**Product**
A benchtop bioreactor system that grows six stirred microbial cultures side by side, run from one touch screen.

**Who needs it and why**
Process development labs compare strains and feeds. They need six like cultures at once, in sight, on one bench.

**Each culture**
- Working volume 350 to 900 ml, with at least 25 mm left for foam
- Stirring up to 1,400 rpm
- Up to 60 °C; from 20 to 37 °C within 45 minutes; cooled by tap water
- Two gases blended, up to 1.5 l/min each
- Four liquids dosed, up to 3 ml/min each
- Places for pH and oxygen electrodes on all six; at least three cultures equipped

**Sterilising**
- Cultures, bottles and dosing lines are autoclaved closed, 30 minutes at 121 °C
- The lab's autoclave is 385 mm in diameter and 450 mm high inside
- One person carries each load: 15 kg at most

**Bench and handling**
- Room for the whole system, with hoses and plugs: 1,300 mm long, 650 mm deep, 1,050 mm high
- No single unit over 35 kg
- Daily connections made without tools, with 50 N at most
- Wiped with 70% ethanol; water spills happen

**Must fit**
- Electrodes 12 mm in diameter and 160 mm long, thread Pg13.5
- Bottles with GL45 and GL25 necks
- House gas and water at 1 bar
- 230 V mains by leads for C14 inlets, one 10 A circuit for the system

**Business**
- 100 systems a year
- Upper middle of the market: cost matters, but less than clean, repeatable runs
- We are a laboratory instrument maker with a sheet-metal and machining shop. There is no budget for press tools, and moulds must earn their keep on hundreds of pieces a year.

# The design

**The autoclave sets the unit**

Everything that touches a culture must fit a cylinder of 385 x 450 mm and weigh under 15 kg. One cabinet for six cultures would weigh about 75 kg, against a limit of 35, and would still need loose racks for sterilising. I choose three equal bases with two vessels each. The two vessels, their bottles and their pump heads travel in one carrier.

The carrier's plan is 346 mm wide and 202 mm deep. With its corners cut back it lies in a circle of 382 mm.

**Vessel size**

The worst case is 900 ml in a vessel with both electrodes. Stirrer, probes, tubes and baffles displace about 86 ml more. In a bore of 90 mm, 986 ml stands 155 mm high and leaves 31 mm under the lid. A bore of 80 mm would need 41 mm more height, and the load would reach 445 of the autoclave's 450 mm.

The vessel is borosilicate glass with a 3 mm wall, so the culture stays in view. A relief valve opens at 0.15 bar if the exit filter blocks. The flat floor then sees about 1.24 x 0.015 x (45/3)² = 4.2 MPa.

The 316L lid carries five Pg13.5 ports, four of 10 mm and four of 7 mm. Its O-ring, 3 mm thick, is squeezed to 2.4 mm by a two-piece clamp ring with a 15° cone.

**Stirring without a hole in the wall**

A motor on the lid would need a shaft seal or a magnetic coupling, and would have to come off before every autoclave run. Its 57 mm flange would also cover the inner ring of ports. I put the motor under the deck and couple it by two four-pole magnets through deck and glass, 11 mm face to face.

Two 38 mm Rushton impellers at 1,400 rpm take 2 x 5 x 1,000 x 23.3³ x 0.038⁵ = 10 W, or 69 N mm. The motor gives 150 N mm, so I allow 1,600 rpm, where the impellers need 90.

The 8 mm shaft hangs from the lid in two open zirconia bearings, 26 mm apart, which need no grease in steam or medium. The magnet rotor hangs 131 mm below the lower bearing. With 39 N/mm and 0.25 kg, the first whirl in air lies near 3,800 rpm; the liquid lowers it somewhat. A welded collar passes the magnets' pull to the upper bearing.

**Heat from the side, and a vessel that lifts out**

A water jacket would add two hoses per vessel to uncouple, and a circulator. Instead each vessel is pressed against a hollow aluminium block with a 100 W cartridge and a water coil.

Glass varies from 95 to 97 mm, so a soft 2 mm heat-conducting liner fills the gap. A single wing screw draws two padded jaws backward and presses both vessels into their blocks. Chamfers guide the vessels down.

Heating 0.9 kg of water, a 1.43 kg block and its 0.14 kg cover by 17 K takes about 89 kJ, or 15 minutes at 100 W before losses. The block is held within 10 K of the set value. Through liner and glass, 10 K drives at most 57 W (0.037 + 0.138 K/W over 18,000 mm²), so the last degrees come more slowly.

With cultures above 50 °C, bare blocks would be hot enough to burn a hand. A silicone cover, 3 mm thick, hoods the outer faces and top of each block and leaves the vessel in view. The carrier passes 2 mm away and can't grow, so each block gives up 3 mm at its side and back to make room. Over a block at 70 °C, in a room at 25 °C, the cover's surface reaches about 25 + 45 x 0.1/(0.1 + 0.015) = 64 °C. Rubber passes its heat to a hand far more slowly than metal does.

**Dosing lines that stay closed**

Threading eight tubes into fixed pumps after each run invites mistakes. Here four pump heads sit on one plate, which pushes onto four motor spindles and goes to the autoclave with its tubes.

Keyed shafts would have to line up four at a time. Round spindles with tapered noses enter between three rollers at any angle and drive them by friction. A 6 mm spindle and 10.2 mm rollers turn 325 rpm into 60. The rollers leave 1.8 mm for the tube, whose two walls measure 2.2 mm, so it closes. One turn sweeps 66 mm³, or 4.0 ml/min. Less what the rollers pinch off, I expect 3.4.

**Gas, water and mains in one narrow base**

Each base is 350 mm wide. A tower behind the vessels holds regulators and connections. A rod hoop above it carries four flow meters with needle valves and, on the middle base, the screen. This uses height rather than bench length.

Spent gas leaves each lid through a water-cooled condenser, which returns moisture to the culture. Its hoses part at self-closing couplings.

In the tower, a sealed partition 365 mm from the front keeps water before it and mains and control board behind it. Hoses and power wires have separate ducts into the plinth, where water valves and 24 V wiring share the room.

**How the pieces are made**

- Housing and carrier: 304 sheet, mostly 2 mm, laser cut, bent with one inside radius and TIG welded. No press tools are needed at 300 bases a year. Clinch nuts give threads in thin sheet.
- Blocks and jaws: sawn from aluminium extrusions, then milled and anodised. The die forms the hollow and the coil's channels.
- Block covers: moulded in silicone rubber, 300 left and 300 right a year. Rubber peels off its core without draft.
- Lids and fittings: turned from 316L, with the lid's ports milled in one setting.
- Clamp halves: investment cast, 1,200 a year.
- Pump housings and rotors in PVDF, rollers in PEEK and bottle caps in PP: moulded, which asks for draft. Rollers run to 7,200 a year.
- Pump plates: routed from 5 mm clear polycarbonate.
- Vessels: formed from tube on a glass lathe, with the flange ground flat.

Motors, valves, meters, regulators, electrodes, filters, supplies and screen are bought. Their threads and hole patterns are taken as they come.

**Order of assembly**

1. Weld deck, plinth sides, tower and motor bridges; weld the gas frame apart.
2. Fit couplings, partition, regulators, pump motors, stirrer drives, blocks with their covers glued on, and clamp.
3. Fit water valves, floor and feet, then the back cover with supply and board already on it.
4. Fit the gas frame and screen.
5. Build each lid with its stirrer, lower it into its vessel and clamp it.
6. Load and dock the carrier, tighten the wing screw, push on the pump plates and connect the lines.

**Check against the brief**

- Volume and foam space: met, 31 mm at 900 ml; at 350 ml the lower impeller and both electrode tips are still covered.
- 1,400 rpm: met on impeller torque, 69 of 150 N mm. Rotor drag and eddy currents in the steel deck are to be tested.
- 60 °C, and 37 °C in 45 minutes: to be tested. Cooling by tap water: to be tested.
- Gas: two meters a culture, which read to 2 l/min; 1.5 l/min each through filter and sparger is to be tested.
- Dosing: four pumps a culture, met; 3.4 ml/min is to be tested. The carrier has forks for two 250 ml bottles, so further feeds need bottles of their own. Their places on the bench and in the autoclave aren't in the model yet and must be worked out.
- Electrodes: met, three cultures equipped and ports on all six.
- Autoclave: size met, 382 mm across and 404 mm high, with the condensers turned inward. Only 1.6 mm remains all round. The polycarbonate plates' life in steam is to be tested, and whether closed vessels, bottles and lines hold 121 °C for 30 minutes.
- Carried load: about 11 kg estimated, to be weighed.
- Bench: met, about 1,190 x 555 x 932 mm with the system's own hoses as routed, which leaves 95 mm of depth for mains leads and supply hoses.
- Heaviest unit: about 28 kg estimated, to be weighed.
- Daily connections: couplings, plugs, caps and pump plates need no tools. Hand forces are to be tested; the stiffest pushes, a hose on its barb and a pump plate, are estimated at 30 and 22 N. Undocking the carrier misses the 50 N: the magnets alone hold it with some 60.
- Mains: not shown. Three 350 W supplies deliver 1,050 W, or 4.6 A of the 10, before their losses and power factor. Uncorrected supplies can draw about twice that, so corrected ones must be specified and their rated currents added up.
- Electrode threads, bottle necks, C14 inlet: met.
- House gas and water at 1 bar: connections provided, tightness to be tested.
- Ethanol and spills: to be tested, above all on the polycarbonate plates.
- Cost: not costed, nor whether the moulds earn their keep, above all for covers and caps at 300 a year of each.

Once the open points are settled, one test decides on release: the block covers must prove safe to touch with cultures at 60 °C.

These weak spots stay open. Dose is set by running time, not measured. Opening a vessel takes a hex key, for the two screws of its clamp ring; they need hand knobs if that is daily work. One valve feeds both condensers of a base. The buyer has yet to say whether timed doses and a shared valve will do. The magnets add some 60 N to the first pull on the carrier, so it needs a lever that parts them.

design.py (build123d, millimetres) builds the pieces and their assembly, and ends with product, the parts list, where each made piece names the folder of its shop programs. Its other words: bodies: what moves as one, the first standing still; joins: how the copies of a body hold; joints: a tree, each at 0 in the pose drawn; stops: copies that meet at the end of a range; couples: gears, screws, belts and cables; followers: pushed along until they touch; springs: their two ends; cables: drawn only; order: each copy with the way it comes from, and how far; show: about six seconds of the product at work; bends: pressed aside as the other moves; yearly: how many are made in a year; spec: the ratings, loads, sizes and flows of such a product; fills: oil, gas, sand, potting or vacuum in a vessel, not drawn. Part 1 of 4:

FILE: design.py
"""Parallel benchtop bioreactor: three bases with two stirred vessels each, and one touch screen."""
from math import acos, cos, degrees, pi, radians, sin, tan

from build123d import *


# ---- Housing
BASE_PITCH, WIDTH, FLOOR_Z, DECK_Z, BEVEL = 360, 350, 12, 118, 12
DEPTH = 450
T, BEND_R, FLANGE, PLAY = 2, 2, 18, 0.3  # stainless sheet
FOOT_D, FEET = 52, [(x, y) for x in (-136, 136) for y in (40, DEPTH - 40)]
FLOOR_SCREW_X, FLOOR_SCREW_YS = 164, (90, DEPTH - 90)
TOWER_W, TOWER_Y, TOWER_BACK, KNEE_Z, TOWER_Z, SLANT = 330, 255, 435, 360, 460, 20
WINDOW_V, WINDOW_H, WINDOWS = 74, 42, [(-80, 42), (11, 85), (80, 42)]  # on the slant: middle and width
GLAND_X, GLAND_DS, SENSOR_PANEL, PANEL_SCREW_X = 80, (20, 12), (244, 52), 113
BARB_X, COUPLING_VS, SPARE_BARB_Z, COUPLING_L, PLUG_GRIP, TAIL_L = 148, (30, 60), 345, 12, 9, 12
PARTITION_Y, WALL_SCREW_IN, WALL_SCREW_ZS = 365, 11, (150, 430)  # water stays in front of the partition, mains and board behind it
WET_DUCT_Y, DRY_DUCT_Y, DUCT_D = 320, 395, 40  # hoses and wires pass from tower to plinth
VALVE_X, DRAIN_X, COOLER_X, VALVE_Z, GAS_INLET_Z = 60, 20, 110, 60, 435
WATER_VALVE, GAS_VALVE = (26, 52, 30), (16, 26, 14)
SUPPLY, SUPPLY_Z, SUPPLY_SCREWS = (215, 115, 30), 340, [(x, y) for x in (-75, 75) for y in (-25, 25)]
BOARD, BOARD_Z, STANDOFF_H = (170, 124, 1.6), 210, 10
BOARD_HOLES = [(x, y) for x in (-80, 0, 80) for y in (-57, 57)]
SOCKETS = {"supply": (-66, 54), "heater": [(-42, 53), (-19, 53)], "pump": [(x + 14 * k, -54) for x in (-62, 18) for k in range(4)], "valve": [(10 + 10 * k, 54) for k in range(7)],
           "stirrer": [(-78, -6), (-78, 14)], "block": [(-78, -32), (-78, -21)], "sensor": [(78, -24), (78, 1)], "bus": [(78, 22), (78, 37)]}
INLET_AT, INLET_CUT, EARTH_AT, BUS_AT = (125, 230), (27.5, 47.5), (125, 270), [(-120, 250), (-120, 215)]  # IEC C14 and two M12 sockets
DECK_EARTH_AT = (110, 410)
M3, M4, M5, M6, M8, CLINCH_4, CLINCH_5 = 3.4, 4.5, 5.5, 6.3, 8.3, 5.4, 6.4  # clearance holes, and holes for clinch nuts
BACKING_T, POST_BACKING, SHOE_BACKING = 6, (42, 200), (18, 66)  # bars that spread a load into the sheet

# ---- Gas frame
FRAME_Y, HOOP_X, HOOP_Z, HOOP_R, HOOP_D = 330, 141, 745, 30, 10
SHOE, SHOE_OFF, SHOE_SCREWS, SHOE_SET_Z = (25, 20, 28), 5.5, [(12, -5), (12, 5)], 20
RAIL_H, RAIL_SLOT, RAIL_SLOT_X, RAIL_PITCH = 15, (111, 6), 66.5, 152
METER_XS, METER_Z, BRACKET = (-78, -44, 44, 78), 598, (33.5, 174, 28)
METER_W, METER_TOP, METER_FOOT, METER_PORTS, KNOB_V, OUTLET_V = 23.5, 72, -43, (-32, 60), -26, -60
LABEL_Z, LABEL_H, LABEL_LIP, VESA = 736.5, 97, 14, 75
SCREEN, SCREEN_Z, BEZEL, DISPLAY = (313, 243, 45), 810.5, 10, (246, 184)
GAUGE_XS, GAUGE_Y, GAUGE_D, GAUGE_UP, REGULATOR_H = (-82, -26, 26, 82), 385, 35, 19, 6

# ---- Pumps: heights are measured out from the front panel
PLATE_X, PLATE_Z, PLATE, PLATE_GAP = 86, 48, (169, 70, 5), 2.5
HEADS = [(-60, -16), (-20, 4), (20, -16), (60, 4)]
PINS, PIN_D, BUTTON_Z = [(x, y + 19) for x, y in HEADS[1::2]], 6, 90
PARK_HOLES, PARK_Y, PARK_L = [(-20, -20), (20, 12)], 50, 40  # both plates ride to the autoclave on two pins of the carrier
PEGS, PEG_D, PEG_HOLE, PEG_L = [(-11.5, -11.5), (11.5, -11.5)], 2, 2.5, 3  # they hold a head where the spindle finds it
PIN_COLLAR, PIN_RING, PIN_GROOVE, PIN_END = 10, (3.8, 1.5), (3.95, 3.8, 5.8), [(1.5, -6.5), (2, -6), (2, -1.1), (1.5, -1.1), (1.5, 0)]  # M4
HEAD_R, HEAD_TOP, HEAD_H, HEAD_FRONT, TRACK_R, LEG_ANGLE = 17.5, 24, 16.5, 2.5, 15, 12
HOOK_X, HOOK_T, HOOK_W, HOOK_BARB, HOOK_ROOT, HOOK_PLAY = 20, 1.3, 6, 0.8, 4, 0.25
TUBE_D, TUBE_BORE, TUBE_Z, TUBE_LEG, LINE_LEG, STOP_LEG = 3.2, 1, 8, 53, 36, 22.4  # 3.4 ml/min at 60 rpm of the rotor
COUPLER_H, COUPLER_L, TIE_ZS = 3, 9, (-2.5, 5.5)
ROLLER_D, ROLLER_L, ROLLER_PIN, ROLLER_PLAY = 10.2, 11, 4, 0.25  # on the spindle, it closes the tube to 0.8 of two walls
ROTOR_DISC = (11.5, 0.3, 2.3)  # radius, underside and top
SPINDLE_D, SPINDLE_TIP, SPINDLE_HOLE, MOTOR_OFF, MOTOR_SCREWS = 6, 3, 13, 7, [(-13.4, 0.75), (13.4, 0.75)]

# ---- Vessel and stirrer: heights are measured from the top of the lid
VESSEL_X, VESSEL_Y, LID_Z = 85, 145, 324
BORE, GLASS, VESSEL_H, RIM_D, RIM_H, MARKS_ML = 90, 3, 192, 112, 8, range(200, 1001, 100)
LID_D, LID_T, SPIGOT_D, SPIGOT_H, BOSS_D, BOSS_H, SEAL_GAP = 100, 12, 88, 3, 18, 10, 0.4
SEAL_D, SEAL_CORD, SEAL_SEAT, SEAL_GROOVE = 97, 3, 98.5, (4.2, 2)  # stretched onto its seat, squeezed by 20 %
CONE_Z, CONE, CONE_FROM = -8, 15, 32  # the lid's rim, on which the clamp wedges; a half's cone begins so far from its ends
CLAMP_D, CLAMP_BORE, CLAMP_TOP, CLAMP_FOOT, CLAMP_LIP, CLAMP_GAP, LUG_R, LUG = 122, 102, -3, -25, 3, 1, 68, (16, 8, 16)
CUSHION_T, SEAT_D, SEAT_BORE, SEAT_T = 2, 115, 95.6, 6
# Ports: thread, pitch, thread depth, depth of the seal's floor, through hole, radius on the lid, angles
PG = (20.4, 1.411, 8.8, 11, 12.4, 32, (0, 80, 152, 208, 280))  # Pg13.5 for 12 mm electrodes
PORT_10 = (10, 1, 7.4, 9, 4.3, 36, (44, 116, 244, 316))  # all four lie clear of the cooler's body
PORT_7 = (7, 0.75, 6.3, 7.5, 3, 16, PORT_10[-1])
PG_CORD, COOLER_CORD, GLAND_CORD, INLET_CORD, RELIEFS = 2.5, 2, 1.5, 1.5, {1.411: 2.15, 1: 1.5, 0.75: 1.1}  # O-rings; thread reliefs by pitch
KNURL_D, KNURL_H, GLAND, INLET, INLET_BARB, INLET_CREST, INLET_BORE = 23, 17, (13, 12), (9, 5), 10, 4, 2
STEM_D, GLAND_GAP, GLAND_SET_Z = 12, 0.2, 7  # the shaft of an electrode, plug or cooler; room under a tightened gland; its set screw
PH_HEAD, PH_TOP, OXYGEN_TOP = 66, 96, 130
FORK, FORK_BACK, FORK_Z, ROD_D, ROD_OFF, ROD_L, ROD_THREAD = (28, 20, 16), 7, 48, 4, 14, 105, 5  # a fork on a rod steadies the glass electrode
PIPE_D, PIPE_WALL, PIPE_TOP, DIP_Z = 4, 0.7, 50, -190
POCKET_Z, POCKET_TOP, PIPE_PLUG = -182, 14, (2.5, 6)  # the Pt100 stands in a closed pocket
HOLDER_D, HOLDER_L, HOLDER_ROOM, HOLDER_LIP, RINSE_D, RINSE_Z = 22, 50, 17, 2, 5, -14
BEARING_D, BEARING_W, INNER_RING, RING_LAND, BEARING_SEAT = 16, 5, 10.6, 14, 15.99  # ball bearing 688, lightly pressed in
SHAFT_D, SHAFT_FLAT, SHAFT_L, FLAT_L, COLLAR_D, COLLAR_H, COLLAR_BORE = 8, 3.5, 164, 105, 10, 6, 6
IMPELLER_D, DISC_D, DISC_T, BLADE, HUB_D, HUB_H, HUB_SET_Z = 38, 28, 1.5, (8.5, 1.2, 8), 14, 10, 7
IMPELLER_ZS, SPARGER_Z, SPARGER_R, SPARGER_BEND = (-159, -109), -174, 16, 8
SPARGER_ARC, SPARGER_END, SPARGER_HOLES = 190, 8, (0.1, 0.3, 0.5, 0.7, 0.9)
CUP_D, CUP_T, CUP_HUB, CUP_H, CUP_SET_Z, MAGNET = 54, 12, 16, 20, 16, (50, 20, 8)  # runs 3.4 over the glass, slips at 0.35 N m, pulls with 30 N
BAFFLE_T, BAFFLE_W, FIN_W, BAFFLE_H, BAND_H, BAND_ARC, BAND_END, BAFFLE_ZS = 0.8, 10, 7.5, 127, 16, 132, 3, (-178, -33)
COOLER_D, COOLER_WALL, COOLER_Z, COOLER_TOP, COOLER_END = 38, 1.5, 33, 159, 3
GAS_D, GAS_WALL, ELBOW_R, ELBOW_L, NOZZLE_ZS, NOZZLE_L, NOZZLE_SEAT = 10, 1, 15, 42, (52, 139), 27, 6
NOZZLE_BORE, NOZZLE_BARB, COOLER_NECK = 4, (7.2, NOZZLE_L - 12, 12), 16
HOSE_FROM, HOSE_L, HOSE_D, CLIP_XS, COOLER_TURNS = 22, 54, 14, (31, 64), (22, 12)

# ---- Drive, thermal blocks and their clamp: places are measured from the vessel's axis
BRIDGE_W, BRIDGE_SPAN, BRIDGE_H, BRIDGE_LIP, DRIVE_HOLE = 66, 72, 24, 12, 56
DRIVE_SCREWS = [(-23.5, -23.5), (23.5, 23.5)]
BLOCK_H, BLOCK_OUTLINE = 161, [(30, -43), (57, -43), (67, -33), (67, 54), (57, 64), (-10, 64), (-10, 30), (30, -20)]
COVER_T, COVER_OUTLINE = 3, [(27, -46), (58, -46), (70, -34), (70, 55), (58, 67), (-13, 67), (-13, 30), (27, -20)]  # the tray passes 2 mm away
LINER_T, LINER_SQUEEZE, LINER_ARC, LINER_TURN = 2, 0.2, 146, 24  # a soft pad takes up the scatter of the glass
LEAD_IN, CRADLE_LEAD, BLOCK_LEAD, JAW_LEAD = 30, 5, 2.5, 4  # chamfers that guide the glass and the tray down: angle and widths
BLOCK_SCREWS, HEATER_AT, CUTOUT_AT, SENSOR_AT, HEATER = [(57, -28), (0, 58)], (57, 32), (44, 51), (24, 56), (10, 70)
COIL_AT, COIL_R, COIL_D, COIL_WALL, COIL_TAIL, COIL_SLOT = (61, 4), 12, 6, 1, 25, (8, 17)
JAW_Z, JAW_H, JAW_SIDE, JAW_TIP, JAW_BACK, JAW_FRONT = 223, 106, -62, -29, -23, -51
JAW_R, JAW_GROOVE, JAW_GROOVE_Z, JAW_SCREW_X, JAW_SCREW_Z = 45, (13, 2), 10, 32, 8
YOKE, YOKE_HOLE, YOKE_GAP, GUIDES, GUIDE_D = (76, 31, 6), 8.5, 10, [(-12, -9), (12, -9)], 5
PAD_T, PAD_SQUEEZE, YOKE_STOP = 5, 1.6, (16, 2)  # the yoke closes on its stop, so only the pads press the glass
SPRING, SPRING_FREE = (11, 0.9), 21  # outside and wire
POST, POST_SCREW_X, POST_HOLE_V, WING, WING_PITCH, WING_L = (45, 12, 127), 12, -24, (30, 10, 14), 1.25, 36
WING_END = [(3.1, -WING_L), (4, 0.9 - WING_L), (4, -2), (3.1, -2), (3.1, 0)]  # M8
WING_TURNS, CLIP_D, CLIP_T = 4, 6, 0.7  # an E-clip behind the post stops the wing screw

# ---- Carrier and bottles
CARRIER_W, CARRIER_FRONT, CARRIER_BACK, TRAY_Z, SHELF_T = 340, 26, 228, 160, 3
TRAY_W, TRAY_RIM, CORNER_X, CORNER_Y = 346, 16, 162, 24  # with its corners cut, the carrier fits an autoclave of 385
BUFFER_D, BUFFER_H, BUFFER_STEM, BUFFER_SQUEEZE = 5, 4, 3, 0.8  # a cap is pulled between two buffers to leave its fork
HAND_SLOT, HAND_BAR, GRIP_D = (90, 26), 11, 8  # one at the front, one at the back
OPENING, OPENING_Y, ARCH, ARCH_X, LEG_HOLES = (314, 130), 150, (108, 28), 86, (13, 12)
PILLAR_D, PILLARS = 8, [(x, y) for x in (-162, 162) for y in (105, 195)]
# Bottles: diameter, height, thread, pitch, bore, wall, shoulder height, place
BOTTLE = (70, 138, 45, 4, 30, 2.5, 88, (-136, 55))  # 250 ml, GL45 neck
VIAL = (36, 80, 25, 3.5, 16, 2, 44, (-82, 55))  # 25 ml, GL25 neck
BOTTLE_MARKS_ML = range(50, 201, 50)
NECK_H, NECK_THREAD, CAP_DEPTH, CAP_TOP, CAP_TUBE = 24, 12, 23.8, 3.8, (-10, 12)
GASKET_T, GASKET_W, GASKET_SQUEEZE = 2, 5, 0.25  # narrow, so that 2 N m on the cap squeeze it
CAP, VIAL_CAP = (54, 24, 34, [(-7.5, -4), (7.5, -4), (0, 8.5)]), (33, 16, 15, [(-4.5, 0), (4.5, 0)])  # diameter, ribs, opening, tubes

# ---- Sizes that follow
GLASS_R = BORE / 2 + GLASS
CRADLE_R, JAW_HOLLOW_R = GLASS_R - LINER_SQUEEZE + LINER_T, GLASS_R - PAD_SQUEEZE + PAD_T
BAFFLE_R = BORE / 2 + 0.2  # presses on the glass
RIM_Z = -LID_T - SEAL_GAP
SHELF_Z = LID_Z + CLAMP_FOOT - SEAT_T
HOLDER_Z = -LID_T - SPIGOT_H
COLLAR_Z = HOLDER_Z - HOLDER_ROOM
SPACER_L = HOLDER_L - HOLDER_ROOM - HOLDER_LIP - 2 * BEARING_W
BEARING_ZS = COLLAR_Z - BEARING_W, HOLDER_Z - HOLDER_L + HOLDER_LIP
SHAFT_Z = COLLAR_Z + COLLAR_H - SHAFT_L
JOURNAL_Z = BEARING_ZS[1] - SHAFT_Z - 1
ROLLER_R, ROTOR_RATIO = (SPINDLE_D + ROLLER_D) / 2, SPINDLE_D / (SPINDLE_D + ROLLER_D) / 2
JAW_FACE = RadiusArc((JAW_SIDE, JAW_BACK - 7), (JAW_TIP, JAW_FRONT), -JAW_R)
GAS_BORE, ELBOW_Z = GAS_D - 2 * GAS_WALL, COOLER_TOP + ELBOW_R
LUG_Z, COIL_Z = (CLAMP_TOP + CLAMP_FOOT) / 2, BLOCK_H - COIL_SLOT[1]
CAP_SEAL = T + GASKET_T - GASKET_SQUEEZE
PILLAR_H = SHELF_Z - SHELF_T - TRAY_Z
POST_Y = VESSEL_Y + JAW_BACK + YOKE[2] + YOKE_GAP + POST[1] / 2
CLIP_Z = -YOKE[2] - YOKE_GAP - POST[1] - WING_TURNS * WING_PITCH
POST_SCREWS = [(x, POST_Y) for x in (-POST_SCREW_X, POST_SCREW_X)]
GRIP_YS = CARRIER_FRONT + HAND_BAR / 2, CARRIER_BACK - HAND_BAR / 2
PARK_PINS = [(-x, PARK_Y - y) for x, y in PARK_HOLES]
FLOOR_SCREWS = [(x, y) for x in (-FLOOR_SCREW_X, FLOOR_SCREW_X) for y in FLOOR_SCREW_YS]
JAW_SCREWS = [(x, z) for x in (-JAW_SCREW_X, JAW_SCREW_X) for z in (-JAW_SCREW_Z, JAW_SCREW_Z)]
VESA_HOLES = [(x, y) for x in (-VESA / 2, VESA / 2) for y in (-VESA / 2, VESA / 2)]
VESA_V = SCREEN_Z - LABEL_Z
TOWER_PATH = [(TOWER_Y, DECK_Z), (TOWER_Y, KNEE_Z), (TOWER_Y + (TOWER_Z - KNEE_Z) * tan(radians(SLANT)), TOWER_Z), (TOWER_BACK, TOWER_Z)]
DECK_PATH = [(0, FLOOR_Z), (0, DECK_Z - BEVEL), (BEVEL, DECK_Z), (DEPTH - BEVEL, DECK_Z), (DEPTH, DECK_Z - BEVEL), (DEPTH, FLOOR_Z)]
UP, DOWN, CUT = (Align.CENTER, Align.CENTER, Align.MIN), (Align.CENTER, Align.CENTER, Align.MAX), Mode.SUBTRACT
FRONT, REAR, OVER, ALONG_X, HALF_TURN = Rot(90, 0, 0), Rot(90, 0, 0) * Rot(0, 180, 0), Rot(180, 0, 0), Rot(0, 90, 0), Rot(0, 0, 180)

# ---- Places in one base
SLOPE = Pos(0, TOWER_Y, KNEE_Z) * Rot(90 - SLANT, 0, 0)
COVER, PARTITION = Pos(0, TOWER_BACK, 0) * REAR, Pos(0, PARTITION_Y, 0) * FRONT
WALL_FIXINGS = [Pos(s * TOWER_W / 2, y, z) * Rot(0, s * 90, 0) for y in (TOWER_BACK - WALL_SCREW_IN, PARTITION_Y + WALL_SCREW_IN) for s in (-1, 1) for z in WALL_SCREW_ZS]
PLATES = [FRONT * Pos(x, PLATE_Z, PLATE_GAP) for x in (-PLATE_X, PLATE_X)]
PUMPS = [plate * Pos(x, y, PLATE[2]) for plate in PLATES for x, y in HEADS]
SPINDLES = [pump * Rot(0, 0, 0 if k % 2 else 180) for k, pump in enumerate(PUMPS)]
PUMP_MOTORS = [spindle * Pos(0, 0, -PLATE[2] - PLATE_GAP - T) for spindle in SPINDLES]
BUTTONS = [FRONT * Pos(pump.position.X, BUTTON_Z) for pump in PUMPS]
PLATE_PINS = [plate * Pos(x, y, -PLATE_GAP) for plate in PLATES for x, y in PINS]
LIDS = [Pos(-VESSEL_X, VESSEL_Y, LID_Z) * HALF_TURN, Pos(VESSEL_X, VESSEL_Y, LID_Z)]
BRIDGES = [Pos(x, VESSEL_Y, DECK_Z - T) for x in (-VESSEL_X, VESSEL_X)]
METERS = [Pos(x, FRAME_Y - T / 2 - BRACKET[2], METER_Z) * FRONT for x in METER_XS]
SHOES = [Pos(-HOOP_X, FRAME_Y, TOWER_Z) * HALF_TURN, Pos(HOOP_X, FRAME_Y, TOWER_Z)]
TOWER_BARBS = [Pos(x, TOWER_Y, SPARE_BARB_Z) * FRONT for x in (-BARB_X, BARB_X)]
COUPLINGS = [SLOPE * Pos(x, v) for x in (-BARB_X, BARB_X) for v in COUPLING_VS]
PANEL_SCREWS = [SLOPE * Pos(x, WINDOW_V) for x in (-PANEL_SCREW_X, PANEL_SCREW_X)]
REGULATORS = [Pos(x, GAUGE_Y, TOWER_Z) for x in GAUGE_XS]
VALVES, DRAINS = ([Pos(x, DEPTH, VALVE_Z) * REAR for x in xs] for xs in ((-VALVE_X, VALVE_X, -COOLER_X), (-DRAIN_X, DRAIN_X, COOLER_X)))  # both blocks, then the coolers
EARTHS = [COVER * Pos(EARTH_AT) * OVER, Pos(*DECK_EARTH_AT, DECK_Z) * OVER]
YOKE_AT = Pos(0, VESSEL_Y + JAW_BACK, JAW_Z) * FRONT
NOZZLES = [Pos(COOLER_D / 2, 0, z) * ALONG_X for z in NOZZLE_ZS]
ROD_AT = Rot(0, 0, PG[6][2]) * Pos(PG[5] + ROD_OFF, 0)
DIAL = Pos(0, -8, GAUGE_UP) * FRONT


def by_blocks(*places):
    """Places under the left and the right thermal block."""
    return [(side * (VESSEL_X + x), VESSEL_Y + y) for side in (-1, 1) for x, y in places]


def tap_drill(d, pitch):
    return round((d - pitch) * 20) / 20


def ports(kind):
    return [Rot(0, 0, angle) * Pos(kind[5], 0) for angle in kind[6]]


def section(*points):
    """Half section of a round piece, as (radius, height) or (radius, height, corner radius)."""
    face = Face(Wire.make_polygon([(p[0], 0, p[1]) for p in points]))
    for r, z, corner in (p for p in points if len(p) == 3):
        face = face.fillet_2d(corner, [face.vertices().sort_by_distance((r, 0, z))[0]])
    return face


def folded(*path):
    """Section of a bent sheet, whose metal lies to the right of the path."""
    p = [Vector(q) for q in path]
    with BuildSketch() as sketch:
        with BuildLine():
            FilletPolyline(path, radius=[BEND_R + T * ((b - a).cross(c - b).Z < 0) for a, b, c in zip(p, p[1:], p[2:])])
            offset(amount=T, side=Side.RIGHT)
        make_face()
    return sketch.sketch


def lining(path, *corners):
    """The room inside a bent sheet."""
    with BuildSketch() as sketch:
        with BuildLine():
            FilletPolyline(path, radius=BEND_R + T)
            Polyline(path[-1], *corners, path[0])
        make_face()
        add(folded(*path), mode=CUT)
    return sketch.sketch


def holes(d, depth, *places):
    with Locations(*places):
        Cylinder(d / 2, depth, align=DOWN, mode=CUT)


def blind(d, pitch, depth, *places):
    """Tapped blind holes, drilled three pitches deeper."""
    core, floor = (d - pitch) / 2, -depth - 3 * pitch
    hole = section((0, 0), (d / 2, 0), (d / 2, -depth), (core, -depth), (core, floor), (0, floor - 0.6 * core))
    with Locations(*places):
        add(Solid.revolve(hole, 360, Axis.Z), mode=CUT)


def turned(*points):
    with BuildPart() as piece:
        revolve(section(*points))
    return piece.part


def sleeve(d, bore, length, z=0):
    return turned((bore / 2, z), (d / 2, z), (d / 2, z + length), (bore / 2, z + length))


def lead_in(r, width, top):
    """The cone that chamfers a hollow of radius r."""
    low = top - width / tan(radians(LEAD_IN))
    return turned((0, low), (r, low), (r + width, top), (0, top))


def piped(path, d, wall=None):
    with BuildPart() as pipe:
        with BuildSketch(Plane(path @ 0, z_dir=path % 0)):
            Circle(d / 2)
            if wall:
                Circle(d / 2 - wall, mode=CUT)
        sweep(path=path)
    return pipe.part


# ---- Housing
def make_deck():
    with BuildPart() as deck:
        extrude(Plane.YZ * folded(*DECK_PATH), WIDTH / 2, both=True)
        holes(12.3, T, *[motor * Pos(0, 0, T) for motor in PUMP_MOTORS])
        holes(M3, T, *[motor * Pos(x, y, T) for motor in PUMP_MOTORS for x, y in MOTOR_SCREWS])
        legs = [(COIL_AT[0], COIL_AT[1] + y) for y in (-COIL_R, COIL_R)]
        for d, places in ((M5, by_blocks(*BLOCK_SCREWS) + POST_SCREWS), (7, by_blocks(HEATER_AT, *legs)), (18, by_blocks(CUTOUT_AT)), (9, by_blocks(SENSOR_AT)),
                          (DUCT_D, [(0, WET_DUCT_Y), (0, DRY_DUCT_Y)]), (4, [DECK_EARTH_AT])):
            holes(d, T, *[(x, y, DECK_Z) for x, y in places])
        holes(M8, T, *VALVES, *DRAINS)
        holes(4.1, T, *PLATE_PINS)
        holes(M6, T, *BUTTONS)
    return deck.part


def make_plinth_side():
    with BuildPart() as side:
        extrude(Plane.XZ * folded((0, DECK_Z), (0, FLOOR_Z + T), (-FLANGE, FLOOR_Z + T)), DEPTH / 2, both=True)
        extrude(Pos(0, -DEPTH / 2) * (Plane.YZ * lining(DECK_PATH)), FLANGE, both=True, mode=Mode.INTERSECT)
        holes(CLINCH_4, T, *[(FLOOR_SCREW_X - WIDTH / 2, y - DEPTH / 2, FLOOR_Z + 2 * T) for y in FLOOR_SCREW_YS])
    return side.part


def make_floor():
    with BuildPart() as floor:
        with BuildSketch():
            with Locations((0, DEPTH / 2)):
                RectangleRounded(WIDTH, DEPTH - 2 * (T + PLAY), 2)
                with GridLocations(14, 200, 13, 2):
                    SlotOverall(50, 4, rotation=90, mode=CUT)  # air inlets
        extrude(amount=T)
        holes(M4, T, *[(x, y, T) for x, y in FLOOR_SCREWS])
        holes(CLINCH_5, T, *[(x, y, T) for x, y in FEET])
    return floor.part


def make_tower():
    with BuildPart() as tower:
        extrude(Plane.YZ * folded(*TOWER_PATH), TOWER_W / 2, both=True)
        for x, w in WINDOWS:
            with Locations(SLOPE * Pos(x, WINDOW_V)):
                Box(w, WINDOW_H, T, align=DOWN, mode=CUT)
        holes(M4, T, *PANEL_SCREWS, *[shoe * Pos(x, y) for shoe in SHOES for x, y in SHOE_SCREWS])
        holes(20.5, T, *REGULATORS)
        holes(M8, T, *TOWER_BARBS)
        holes(12.3, T, *COUPLINGS)
    return tower.part


def make_tower_side():
    with BuildPart() as side:
        extrude(lining(TOWER_PATH, (TOWER_BACK, DECK_Z)), T, dir=(0, 0, 1))
        holes(M4, T, *[(screw.position.Y, screw.position.Z, T) for screw in WALL_FIXINGS if screw.position.X > 0])
    return side.part


def make_sensor_panel():
    with BuildPart() as panel:
        with BuildSketch():
            RectangleRounded(*SENSOR_PANEL, 3)
        extrude(amount=-T)
        for d, x in zip(GLAND_DS, (-GLAND_X, GLAND_X)):
            holes(d + 0.3, T, (x, 0))
        holes(CLINCH_4, T, (-PANEL_SCREW_X, 0), (PANEL_SCREW_X, 0))
    return panel.part


def make_partition():  # a bead of sealant closes the gap round it
    w, low, high = TOWER_W / 2 - T - PLAY, DECK_Z + PLAY, TOWER_Z - T - PLAY
    with BuildPart() as wall:
        extrude(Plane.XZ.offset(-low) * folded((-w, -FLANGE), (-w, 0), (w, 0), (w, -FLANGE)), high - low, dir=(0, 1, 0))
        holes(CLINCH_4, T, *[Pos(s * w, z, -WALL_SCREW_IN) * Rot(0, s * 90, 0) for s in (-1, 1) for z in WALL_SCREW_ZS])
    return wall.part


def make_back_cover():
    with BuildPart() as cover:
        add(make_partition())
        with BuildSketch():
            with Locations((0, DECK_Z + 18), (0, GAS_INLET_Z - 24)), GridLocations(40, 9, 6, 2):
                SlotOverall(32, 4)
            with Locations(INLET_AT):
                RectangleRounded(*INLET_CUT, 1)
        extrude(amount=-T, mode=CUT)
        holes(M4, T, *[(x, SUPPLY_Z + y) for x, y in SUPPLY_SCREWS])
        holes(4, T, EARTH_AT)
        holes(16.2, T, *BUS_AT)
        holes(4.2, T, *[(x, BOARD_Z + y) for x, y in BOARD_HOLES])
        holes(M8, T, *[(x, GAS_INLET_Z) for x in GAUGE_XS])
    return cover.part


def backing(size, d, places):
    with BuildPart() as bar:
        with BuildSketch():
            RectangleRounded(*size, 2)
        extrude(amount=-BACKING_T)
        holes(d, BACKING_T, *places)
    return bar.part


def make_post_backing():
    return backing(POST_BACKING, M5, [(x, 0) for x, _ in POST_SCREWS])


def make_shoe_backing():
    return backing(SHOE_BACKING, M4, [(0, y) for _, y in SHOE_SCREWS])


def make_control_board():
    with BuildPart() as board:
        Box(*BOARD, align=UP)
        holes(3.2, BOARD[2], *[(x, y, BOARD[2]) for x, y in BOARD_HOLES])
    return board.part


# ---- Gas frame
def make_hoop():
    with BuildLine(Plane.XZ) as path:
        FilletPolyline((-HOOP_X, TOWER_Z), (-HOOP_X, HOOP_Z), (HOOP_X, HOOP_Z), (HOOP_X, TOWER_Z), radius=HOOP_R)
    return piped(path.wire(), HOOP_D)


def make_frame_shoe():
    with BuildPart() as shoe:
        with Locations((SHOE_OFF, 0)):
            Box(*SHOE, align=UP)
        holes(HOOP_D + 0.2, SHOE[2], (0, 0, SHOE[2]))
        blind(4, 0.7, 10, *[Pos(x, y) * OVER for x, y in SHOE_SCREWS])
        holes(4, SHOE[1] / 2, Pos(0, SHOE[1] / 2, SHOE_SET_Z) * REAR)
    return shoe.part


def make_rail():
    with BuildPart() as rail:
        with BuildSketch():
            Rectangle(2 * HOOP_X - HOOP_D, RAIL_H)
            with GridLocations(2 * RAIL_SLOT_X, 0, 2, 1):
                SlotOverall(*RAIL_SLOT, mode=CUT)
        extrude(amount=T / 2, both=True)
    return rail.part


def make_meter_bracket():
    w, h, deep = BRACKET[0], BRACKET[1] / 2, BRACKET[2]
    with BuildPart() as bracket:
        extrude(Plane.YZ * folded((FLANGE - h, -deep), (-h, -deep), (-h, 0), (h, 0), (h, -deep), (h - FLANGE, -deep)), w / 2, both=True)
        holes(M8, T, *[(0, v) for v in (*METER_PORTS, OUTLET_V)])
        holes(CLINCH_4, T, *[(0, s * RAIL_PITCH / 2, T - deep) for s in (-1, 1)])
    return bracket.part


def make_label_plate(top=LABEL_H / 2):
    foot = -LABEL_H / 2
    with BuildPart() as plate:
        extrude(Plane.YZ * folded((foot, -LABEL_LIP), (foot, 0), (top, 0), (top, -LABEL_LIP)), HOOP_X - HOOP_D / 2, both=True)
    return plate.part


def make_screen_plate():  # it reaches up behind the screen
    with BuildPart() as plate:
        add(make_label_plate(VESA_V + VESA / 2 + FLANGE))
        holes(M4, T, *[(x, VESA_V + y) for x, y in VESA_HOLES])  # VESA 75
    return plate.part


# ---- Pumps
def pear(r, top):
    """A circle with two tangents that lean in like the tube's legs."""
    a = radians(LEG_ANGLE)
    with BuildSketch() as sketch:
        with BuildLine():
            ThreePointArc((-r * cos(a), r * sin(a)), (0, -r), (r * cos(a), r * sin(a)))
            Polyline((r * cos(a), r * sin(a)), (r / cos(a) - top * tan(a), top), (top * tan(a) - r / cos(a), top), (-r * cos(a), r * sin(a)))
        make_face()
    return sketch.sketch


def make_pump_plate():
    with BuildPart() as plate:
        with BuildSketch():
            RectangleRounded(*PLATE[:2], 3)
            with Locations(HEADS), GridLocations(2 * HOOK_X - 3.3, 0, 2, 1):
                SlotOverall(HOOK_W + 5, 3.5, rotation=90, mode=CUT)
        extrude(amount=PLATE[2])
        holes(SPINDLE_HOLE, PLATE[2], *[(x, y, PLATE[2]) for x, y in HEADS])
        holes(PIN_D + 0.2, PLATE[2], *[(x, y, PLATE[2]) for x, y in PINS])
        holes(PIN_D + 0.5, PLATE[2], *[(x, y, PLATE[2]) for x, y in PARK_HOLES])
        holes(PEG_HOLE, PLATE[2], *[(x + u, y + v, PLATE[2]) for x, y in HEADS for u, v in PEGS])
    return plate.part


def make_plate_pin():  # its O-ring grips in the plate's hole
    r, top, (groove, low, high) = PIN_D / 2, PLATE_GAP + PLATE[2] - 0.3, PIN_GROOVE
    return turned((0, PIN_END[0][1]), *PIN_END, (PIN_COLLAR / 2, 0), (PIN_COLLAR / 2, PLATE_GAP), (r, PLATE_GAP), (r, low), (groove / 2, low),
                  (groove / 2, high), (r, high), (r, top - 0.7), (r - 0.7, top), (0, top))


def make_pump_housing():
    inner, catch = HOOK_X - HOOK_T, -PLATE[2] - HOOK_PLAY
    with BuildPart() as housing:
        extrude(pear(HEAD_R, HEAD_TOP), HEAD_H, dir=(0, 0, 1), taper=0.6)
        fillet(housing.edges().group_by(Axis.Z)[-1], 1)
        with BuildSketch(Plane.XZ):  # snap hooks, with the ears that carry them
            Polygon((16.5, HOOK_ROOT), (inner - 0.1, HOOK_ROOT), (inner, catch - 1.9), (HOOK_X - 0.3, catch - 1.9), (HOOK_X + HOOK_BARB, catch - 0.3),
                    (HOOK_X + HOOK_BARB, catch), (HOOK_X, catch), (HOOK_X - 0.15, HOOK_ROOT + 2), (16.5, HOOK_ROOT + 3), align=None)
            mirror(about=Plane.YZ)
        extrude(amount=HOOK_W / 2, both=True)
        with BuildSketch():  # the track, and a tongue that grips both legs of the tube
            add(pear(TRACK_R, HEAD_TOP + 3))
            add(pear(TRACK_R - TUBE_D + 0.3, HEAD_TOP + 3).split(Plane.XZ.offset(2 - HEAD_TOP), Keep.BOTTOM), mode=CUT)
        extrude(amount=HEAD_H - HEAD_FRONT, taper=0.6, mode=CUT)
        holes(SPINDLE_TIP + 0.2, HEAD_FRONT, (0, 0, HEAD_H))  # the spindle's tip centres the track
        with Locations(PEGS):
            Cone(PEG_D / 2 - 0.05, PEG_D / 2, PEG_L, align=DOWN)
    return housing.part


def make_pump_rotor():  # a cage that spaces the rollers, with a hub in the plate and a funnel for the spindle
    hub, bore, (r, low, high) = SPINDLE_HOLE / 2 - ROLLER_PLAY, SPINDLE_D / 2 + 0.6, ROTOR_DISC
    with BuildPart() as rotor:
        revolve(section((hub - 1.2, -3), (hub - 0.05, -3), (hub, low), (r, low), (r - 0.05, high), (bore, high), (bore + 0.05, -0.5)))
        with Locations((0, 0, high)), PolarLocations(ROLLER_R, 3, 90):
            Cone(ROLLER_PIN / 2, ROLLER_PIN / 2 - 0.1, ROLLER_L, align=UP)
    return rotor.part


def make_roller():  # it floats on its pin, so the tube presses it on the spindle, which drives it; drafted from its middle
    r, bore, draft = ROLLER_D / 2, ROLLER_PIN / 2 + ROLLER_PLAY, 0.05
    return turned((bore + draft, 0), (r - draft, 0), (r, ROLLER_L / 2), (r - draft, ROLLER_L), (bore + draft, ROLLER_L), (bore, ROLLER_L / 2))


def tube_end(leg, side):
    a, r = radians(LEG_ANGLE), TRACK_R - TUBE_D / 2
    return Vector(side * (r * cos(a) - leg * sin(a)), r * sin(a) + leg * cos(a), TUBE_Z)


def on_leg(leg, side):
    return Pos(tube_end(leg, side)) * Rot(0, 0, side * LEG_ANGLE) * Rot(-90, 0, 0)


def make_pump_tube(leg):
    with BuildLine() as path:
        Line(tube_end(leg, -1), tube_end(0, -1))
        ThreePointArc(tube_end(0, -1), (0, TUBE_D / 2 - TRACK_R, TUBE_Z), tube_end(0, 1))
        Line(tube_end(0, 1), tube_end(leg, 1))
    collars = [on_leg(STOP_LEG, side) * sleeve(TUBE_D + 1.6, TUBE_D - 0.4, 2) for side in (-1, 1)]  # they keep the rollers from drawing the tube in
    return piped(path.wire(), TUBE_D, (TUBE_D - TUBE_BORE) / 2) + collars


# ---- Vessel
def vessel_lines():
    under = VESSEL_H - RIM_H
    return ([(0, 0), (GLASS_R, 0, 8), (GLASS_R, under, 3), (RIM_D / 2, under, 1.5), (RIM_D / 2, VESSEL_H)],
            [(0, GLASS), (BORE / 2, GLASS, 5), (BORE / 2, VESSEL_H)])


def graduated(outer, inner, marks_ml):
    """Glassware with a tick on its front at each volume."""
    r, (bore, floor) = outer[1][0], inner[1][:2]
    with BuildPart() as glass:
        revolve(section(*outer, *inner[::-1]))
        for ml in marks_ml:
            z = floor + ml * 1000 / (pi * bore ** 2)
            tick = section((r - 0.15, z - 0.4), (r + 1, z - 0.4), (r + 1, z + 0.4), (r - 0.15, z + 0.4))
            revolve(tick.rotate(Axis.Z, -105), revolution_arc=20, mode=CUT)
    return glass.part


def make_vessel():
    return graduated(*vessel_lines(), MARKS_ML)


def cone_z(r):
    return CONE_Z + (RIM_D / 2 - r) * tan(radians(CONE))


def lid_blank():
    r, boss, foot = LID_D / 2, BOSS_D / 2, HOLDER_Z - BOSS_H
    return turned((0, foot), (boss - 0.7, foot), (boss, foot + 0.7), (boss, HOLDER_Z - 2), (boss - 0.7, HOLDER_Z - 2), (boss - 0.7, HOLDER_Z),
                  (SPIGOT_D / 2 - 1, HOLDER_Z), (SPIGOT_D / 2, HOLDER_Z + 1), (SPIGOT_D / 2, -LID_T), (RIM_D / 2, -LID_T), (RIM_D / 2, CONE_Z),
                  (r, cone_z(r)), (r, -1), (r - 1, 0), (0, 0))


def make_lid():
    with BuildPart() as lid:
        add(lid_blank())
        add(sleeve(SEAL_SEAT + 2 * SEAL_GROOVE[0], SEAL_SEAT, SEAL_GROOVE[1], -LID_T), mode=CUT)
        for kind in (PG, PORT_10, PORT_7):
            d, pitch, thread, floor, through = kind[:5]
            for size, depth in ((d, thread), (tap_drill(d, pitch), floor), (through, -HOLDER_Z)):
                holes(size, depth, *ports(kind))
        blind(ROD_D, 0.7, ROD_THREAD, ROD_AT)
    return lid.part


def clamp_casting():
    bore, r, groove, lip = CLAMP_BORE / 2, CLAMP_D / 2, RIM_D / 2 + 0.8, CLAMP_FOOT + CLAMP_LIP
    with BuildPart() as half:
        revolve(section((bore, CLAMP_FOOT), (r, CLAMP_FOOT, 2), (r, CLAMP_TOP, 2), (bore, CLAMP_TOP), (bore, cone_z(bore)), (groove, cone_z(groove), 0.5),
                        (groove, lip, 0.5), (bore + 2, lip), (bore, lip - 1)), revolution_arc=180)
        with BuildSketch(Plane.XY.offset(LUG_Z)):  # without the cone at its ends, a half starts on the open seal with its lugs 14 apart
            Circle(groove)
            Rectangle(CLAMP_D, 2 * CONE_FROM, mode=Mode.INTERSECT)
        extrude(amount=CLAMP_TOP - LUG_Z, mode=CUT)
        with BuildSketch(Plane.XZ.offset(-CLAMP_GAP)):
            with Locations((-LUG_R + 1, LUG_Z), (LUG_R - 1, LUG_Z)):
                RectangleRounded(LUG[0] + 2, LUG[2], 3)
        extrude(amount=-LUG[1])
        split(bisect_by=Plane.XZ.offset(-CLAMP_GAP), keep=Keep.BOTTOM)
    return half.part


def make_clamp_half():
    with BuildPart() as half:
        add(clamp_casting())
        for d, x in ((M5, -LUG_R), (5, LUG_R)):
            holes(d, LUG[1], Pos(x, CLAMP_GAP, LUG_Z) * FRONT)
    return half.part


def make_cushion():  # its collar grips the glass and stands on the seat ring, which keeps it up under the flange
    bore, collar, under = SEAT_BORE / 2, CLAMP_BORE / 2 - 0.5, RIM_Z - RIM_H - CLAMP_FOOT - CLAMP_LIP
    return turned((bore, -CLAMP_LIP), (collar, -CLAMP_LIP), (collar, 0), (RIM_D / 2, 0), (RIM_D / 2, CUSHION_T), (collar + 0.5, CUSHION_T), (bore, under - 2.8))


def make_seat_ring():
    return sleeve(SEAT_D, SEAT_BORE, SEAT_T)


def screwed_end(kind, gap):
    """Outline of a fitting from its plain nose, which stops a gap short of the port's floor, to its shoulder."""
    d, pitch, tapped, floor = kind[:4]
    root, start, relief = d / 2 - 0.7 * pitch, 1.5 * pitch - tapped, RELIEFS[pitch]
    return [(root, gap - floor), (root, start), (d / 2, start + 0.7 * pitch), (d / 2, -relief), (root, -relief), (root, 0)]


def head(d, h):
    return [(d / 2, 0), (d / 2, h - 0.6), (d / 2 - 0.6, h)]


def stem(bore, top):
    return [(bore / 2, HOLDER_Z), (STEM_D / 2 - 0.6, HOLDER_Z), (STEM_D / 2, HOLDER_Z + 1), (STEM_D / 2, top)]


def make_port_plug():
    end = screwed_end(PG, 0.8 * PG_CORD)
    return turned(*stem(0, end[0][1]), *end, *head(KNURL_D, KNURL_H), (0, KNURL_H))


def gland_cone(kind, tube, cord):
    """The hollow nose that wedges an O-ring against tube and floor, and squeezes it by a fifth."""
    bore, end, depth = tube / 2 + 0.1, GLAND_GAP - kind[3], 1.4 * cord - 0.1 - GLAND_GAP
    return [(bore, end + depth), (bore + depth, end)]


def gland(kind, tube, cord, grip):
    cone = gland_cone(kind, tube, cord)
    return turned(*cone, *screwed_end(kind, GLAND_GAP), *head(*grip), (cone[0][0], grip[1]))


def make_tube_gland():  # its O-ring seals the tube, its set screw keeps the depth
    with BuildPart() as piece:
        add(gland(PORT_10, PIPE_D, GLAND_CORD, GLAND))
        holes(3, GLAND[0] / 2, Pos(GLAND[0] / 2, 0, GLAND_SET_Z) * ALONG_X)
    return piece.part


def barb(crest, z, length):
    """Outline of a hose tail: neck, crest and lead-in."""
    return [(0.425 * crest, z), (0.425 * crest, z + length - 4.5), (crest / 2, z + length - 4.5), (crest / 2, z + length - 4), (0.4 * crest, z + length)]


def make_inlet():  # for hose of 3 bore
    end, bore = screwed_end(PORT_7, 0.8 * INLET_CORD), INLET_BORE / 2
    return turned((bore, end[0][1]), *end, *head(*INLET), *barb(INLET_CREST, INLET[1], INLET_BARB), (bore, INLET[1] + INLET_BARB))


def make_dip_tube():
    return sleeve(PIPE_D, PIPE_D - 2 * PIPE_WALL, PIPE_TOP - DIP_Z, DIP_Z)


def make_sensor_pocket():
    return sleeve(PIPE_D, PIPE_D - 2 * PIPE_WALL, POCKET_TOP - POCKET_Z, POCKET_Z)


def make_guide_rod():
    """It is screwed into the lid like a stud, tight on its thread's run-out."""
    with BuildPart() as rod, Locations((0, 0, -ROD_THREAD)):
        Cylinder(ROD_D / 2, ROD_L, align=UP)
    return rod.part


def make_probe_fork():
    length, _, height = FORK
    with BuildPart() as fork:
        with BuildSketch():
            with Locations((length / 2 - FORK_BACK, 0)):
                Rectangle(*FORK[:2])
            with Locations((-FORK_BACK, 0)):
                SlotCenterToCenter(2 * FORK_BACK, STEM_D + 0.2, mode=CUT)
        extrude(amount=height)
        holes(ROD_D + 0.1, height, (ROD_OFF, 0, height))
        holes(3, length - FORK_BACK - ROD_OFF, Pos(length - FORK_BACK, 0, height / 2) * ALONG_X)
    return fork.part


def sparger_path():
    """Down from the port, then along a tangent into the ring under the lower impeller."""
    start = degrees(acos(SPARGER_R / PORT_10[5]))
    with BuildLine() as path:
        ring = CenterArc((0, 0, SPARGER_Z), SPARGER_R, start, SPARGER_ARC)
        FilletPolyline((PORT_10[5], 0, PIPE_TOP), (PORT_10[5], 0, SPARGER_Z), ring @ 0, radius=SPARGER_BEND)
        Line(ring @ 1, ring @ 1 + (ring % 1) * SPARGER_END)
    return path.wire(), ring


def make_sparger():
    path, ring = sparger_path()
    with BuildPart() as sparger:
        add(piped(path, PIPE_D, PIPE_WALL))
        holes(1, PIPE_D / 2, *[ring @ k + (0, 0, PIPE_D / 2) for k in SPARGER_HOLES])
    return sparger.part


def make_baffle():  # an open band that springs against the glass, with a fin at each end
    r, t = BAFFLE_R, BAFFLE_T
    with BuildPart() as baffle:
        with BuildSketch():
            with BuildLine():
                band = CenterArc((0, 0), r, 0, BAND_ARC)
                corner = band @ 1 + (band % 1) * BAND_END
                FilletPolyline(band @ 1, corner, corner - (band @ 1).normalized() * BAFFLE_W, radius=2 * t)
                mirror(about=Plane.XZ)
                offset(amount=t, side=Side.LEFT)
            make_face()
        extrude(amount=BAFFLE_H)
        with Locations((0, 0, BAND_H)):
            add(sleeve(2 * r + 2, 2 * (r - BAFFLE_W + FIN_W) + 0.2, BAFFLE_H), mode=CUT)
    return baffle.part


# ---- Stirrer
def make_bearing_holder():  # steam and rinse enter by the cross holes and drain through the open bearings; a hook spanner undoes it there
    r, room, seat, lip = HOLDER_D / 2, tap_drill(BOSS_D, 1) / 2, BEARING_SEAT / 2, HOLDER_LIP - HOLDER_L
    with BuildPart() as holder:
        revolve(section((BOSS_D / 2, 0), (r, 0), (r, 1 - HOLDER_L), (r - 1, -HOLDER_L), (RING_LAND / 2, -HOLDER_L), (RING_LAND / 2, lip), (seat, lip),
                        (seat, -HOLDER_ROOM), (room, 1 - HOLDER_ROOM), (room, -BOSS_H - 1), (BOSS_D / 2, -BOSS_H - 1)))
        holes(RINSE_D, HOLDER_D, Pos(r, 0, RINSE_Z) * ALONG_X)
    return holder.part


def make_bearing_spacer():  # between the outer rings
    return sleeve(BEARING_D - 0.1, RING_LAND, SPACER_L)


def make_stirrer_shaft():
    r, seat, shoulder = SHAFT_D / 2 - 0.01, COLLAR_BORE / 2 - 0.01, SHAFT_L - COLLAR_H
    with BuildPart() as shaft:
        revolve(section((0, 0), (r - 0.5, 0), (r, 0.5), (r, JOURNAL_Z), (SHAFT_D / 2, JOURNAL_Z), (SHAFT_D / 2, shoulder), (seat, shoulder),
                        (seat, SHAFT_L - 1), (seat - 0.4, SHAFT_L), (0, SHAFT_L)))
        with Locations((SHAFT_FLAT + 1, 0)):
            Box(2, SHAFT_D, FLAT_L, align=UP, mode=CUT)
    return shaft.part


def make_thrust_collar():  # passes the magnets' pull to the upper bearing's inner ring
    return sleeve(COLLAR_D, COLLAR_BORE, COLLAR_H)


def make_impeller():  # Rushton turbine
    with BuildPart() as impeller:
        with PolarLocations((IMPELLER_D - BLADE[0]) / 2, 6, 30):
            Box(*BLADE)
        Cylinder(DISC_D / 2, DISC_T)
        with Locations((0, 0, -BLADE[2] / 2)):
            Cylinder(HUB_D / 2, HUB_H + BLADE[2] / 2, align=UP)
        holes(SHAFT_D + 0.02, 2 * HUB_H, (0, 0, HUB_H))
        holes(3, HUB_D / 2, Pos(HUB_D / 2, 0, HUB_SET_Z) * ALONG_X)
    return impeller.part


def make_magnet_cup():  # one in the vessel, one on the motor
    bore, seat = SHAFT_D / 2 + 0.01, MAGNET[0] / 2 + 0.05
    with BuildPart() as cup:
        revolve(section((seat, 0), (CUP_D / 2, 0), (CUP_D / 2, CUP_T - 1), (CUP_D / 2 - 1, CUP_T), (CUP_HUB / 2, CUP_T), (CUP_HUB / 2, CUP_H),
                        (bore, CUP_H), (bore, MAGNET[2]), (seat, MAGNET[2])))
        holes(3, CUP_HUB / 2, Pos(CUP_HUB / 2, 0, CUP_SET_Z) * ALONG_X)
    return cup.part


def make_motor_bridge():
    a, b = BRIDGE_SPAN / 2, BRIDGE_SPAN / 2 + BRIDGE_LIP
    with BuildPart() as bridge:
        extrude(Plane.YZ * folded((-b, 0), (-a, 0), (-a, T - BRIDGE_H), (a, T - BRIDGE_H), (a, 0), (b, 0)), BRIDGE_W / 2, both=True)
        holes(DRIVE_HOLE, T, (0, 0, T - BRIDGE_H))
        holes(M4, T, *[(x, y, T - BRIDGE_H) for x, y in DRIVE_SCREWS])
    return bridge.part


# ---- Exit gas cooler
def make_cooler_foot():
    r, inside, top, socket = COOLER_D / 2, COOLER_D / 2 - COOLER_WALL - 0.05, COOLER_Z + 2 * COOLER_END, GAS_D / 2 + 0.05
    return turned(*stem(GAS_BORE, KNURL_H), (COOLER_NECK / 2, KNURL_H), (COOLER_NECK / 2, COOLER_Z),
                  (r, COOLER_Z), (r, top - COOLER_END), (inside, top - COOLER_END), (inside, top), (socket, top), (socket, COOLER_Z), (GAS_BORE / 2, COOLER_Z))


def make_cooler_nut():  # the cooler turns in it until it is tightened
    return gland(PG, STEM_D, COOLER_CORD, (KNURL_D, KNURL_H))


def make_cooler_shell():
    with BuildPart() as shell:
        add(sleeve(COOLER_D, COOLER_D - 2 * COOLER_WALL, COOLER_TOP - COOLER_Z - 2 * COOLER_END, COOLER_Z + COOLER_END))
        holes(NOZZLE_SEAT + 0.1, 4, *NOZZLES)
    return shell.part


def make_cooler_cap():
    r, inside, bore = COOLER_D / 2, COOLER_D / 2 - COOLER_WALL - 0.05, GAS_D / 2 + 0.05
    return turned((bore, -2 * COOLER_END), (inside, -2 * COOLER_END), (inside, -COOLER_END), (r, -COOLER_END), (r, -0.5), (r - 0.5, 0), (bore, 0))


def make_gas_pipe():
    with BuildLine(Plane.XZ) as path:
        FilletPolyline((0, COOLER_Z), (0, ELBOW_Z), (ELBOW_L, ELBOW_Z), radius=ELBOW_R)
    return piped(path.wire(), GAS_D, GAS_WALL)


def make_water_nozzle():  # for hose of 6 bore
    return turned((NOZZLE_BORE / 2, -3), (NOZZLE_SEAT / 2, -3), (NOZZLE_SEAT / 2, 0), (4.5, 0), (4.5, NOZZLE_BARB[1]), *barb(*NOZZLE_BARB), (NOZZLE_BORE / 2, NOZZLE_L))

# ---- Thermal blocks and their clamp
def block_section():
    with BuildSketch() as sketch:
        Polygon(*BLOCK_OUTLINE, align=None)
        Circle(CRADLE_R, mode=CUT)
        fillet(sketch.vertices(), 1)
        with Locations(COIL_AT), GridLocations(0, 2 * COIL_R, 1, 2):
            Circle(COIL_D / 2 + 0.1, mode=CUT)
    return sketch.sketch


def make_right_block():  # its sensor keeps it within 10 K of the set value
    with BuildPart() as block:
        extrude(block_section(), BLOCK_H, dir=(0, 0, 1))
        add(lead_in(CRADLE_R, CRADLE_LEAD, BLOCK_H), mode=CUT)
        with BuildSketch(Plane.XY.offset(BLOCK_H)), Locations(COIL_AT):  # the coil's bend lies sunk in the top
            SlotCenterToCenter(2 * COIL_R, COIL_SLOT[0], rotation=90)
        extrude(amount=-COIL_SLOT[1], mode=CUT)
        holes(HEATER[0], HEATER[1] + 0.2, Pos(HEATER_AT) * OVER)
        blind(5, 0.8, 12, *[Pos(at) * OVER for at in BLOCK_SCREWS])
        blind(4, 0.7, 8, Pos(CUTOUT_AT) * OVER, Pos(SENSOR_AT) * OVER)
    return block.part


def make_left_block():
    return mirror(make_right_block(), Plane.YZ)


def make_right_block_cover():  # keeps hands off the hot metal; its outer chamfer guides the tray, its inner one carries on the block's
    top, rise, slope = BLOCK_H + COVER_T, BLOCK_LEAD / tan(radians(LEAD_IN)), tan(radians(LEAD_IN))
    with BuildPart() as cover:
        with BuildSketch():
            Polygon(*COVER_OUTLINE, align=None)
        extrude(amount=top - rise)
        extrude(cover.faces().sort_by(Axis.Z)[-1], rise, taper=LEAD_IN)
        with BuildSketch():
            Polygon(*BLOCK_OUTLINE, align=None)
            Circle(CRADLE_R)
        extrude(amount=BLOCK_H, mode=CUT)
        add(lead_in(CRADLE_R, CRADLE_LEAD + COVER_T * slope, top), mode=CUT)
    return cover.part


def make_left_block_cover():
    return mirror(make_right_block_cover(), Plane.YZ)


def make_block_liner():
    inside, top = CRADLE_R - LINER_T, BLOCK_H - 2 * CRADLE_LEAD
    with BuildPart() as liner:
        revolve(section((inside, 3), (CRADLE_R, 3), (CRADLE_R, top), (inside, top)).rotate(Axis.Z, -LINER_ARC / 2), revolution_arc=LINER_ARC)
    return liner.part


def make_cooling_coil():
    with BuildLine(Plane.YZ) as path:
        Line((-COIL_R, -COIL_TAIL), (-COIL_R, COIL_Z))
        ThreePointArc((-COIL_R, COIL_Z), (0, COIL_Z + COIL_R), (COIL_R, COIL_Z))
        Line((COIL_R, COIL_Z), (COIL_R, -COIL_TAIL))
    return piped(path.wire(), COIL_D, COIL_WALL)


def jaw_section():
    with BuildSketch() as sketch:
        with BuildLine():
            Polyline((JAW_TIP, JAW_FRONT), (JAW_TIP, JAW_BACK), (JAW_SIDE, JAW_BACK), (JAW_SIDE, JAW_BACK - 7))
            add(JAW_FACE)
        make_face()
        Circle(JAW_HOLLOW_R, mode=CUT)
        fillet(sketch.vertices(), 1)
    return sketch.sketch


def make_jaw_pad():
    with BuildPart() as pad:
        add(sleeve(2 * JAW_HOLLOW_R, 2 * (JAW_HOLLOW_R - PAD_T), JAW_H - 4 * JAW_LEAD, 2 * JAW_LEAD - JAW_H / 2))
        with Locations((JAW_TIP - 1, JAW_BACK - 2)):
            Box(GLASS_R, GLASS_R, JAW_H, align=(Align.MAX, Align.MAX, Align.CENTER), mode=Mode.INTERSECT)
    return pad.part


def make_jaw():
    with BuildPart() as jaw:
        extrude(jaw_section(), JAW_H / 2, both=True)
        with Locations(Pos(), OVER):
            add(lead_in(JAW_HOLLOW_R, JAW_LEAD, JAW_H / 2), mode=CUT)
        with Locations([JAW_FACE.arc_center + (0, 0, z) for z in (-JAW_GROOVE_Z, JAW_GROOVE_Z)]):
            add(sleeve(2 * JAW_R + 10, 2 * (JAW_R - JAW_GROOVE[1]), JAW_GROOVE[0], -JAW_GROOVE[0] / 2), mode=CUT)
        blind(4, 0.7, 7, *[Pos(JAW_SCREW_X - VESSEL_X, JAW_BACK, z) * REAR for z in (-JAW_SCREW_Z, JAW_SCREW_Z)])
    return jaw.part


def make_yoke():
    with BuildPart() as yoke:
        with BuildSketch():
            RectangleRounded(*YOKE[:2], 2)
        extrude(amount=-YOKE[2])
        holes(YOKE_HOLE, YOKE[2], (0, 0))
        holes(GUIDE_D - 0.03, YOKE[2], *GUIDES)
        holes(M4, YOKE[2], *JAW_SCREWS)
    return yoke.part


def make_yoke_stop():
    return sleeve(YOKE_STOP[0], YOKE_STOP[0] - 2 * YOKE_STOP[1], YOKE_GAP)
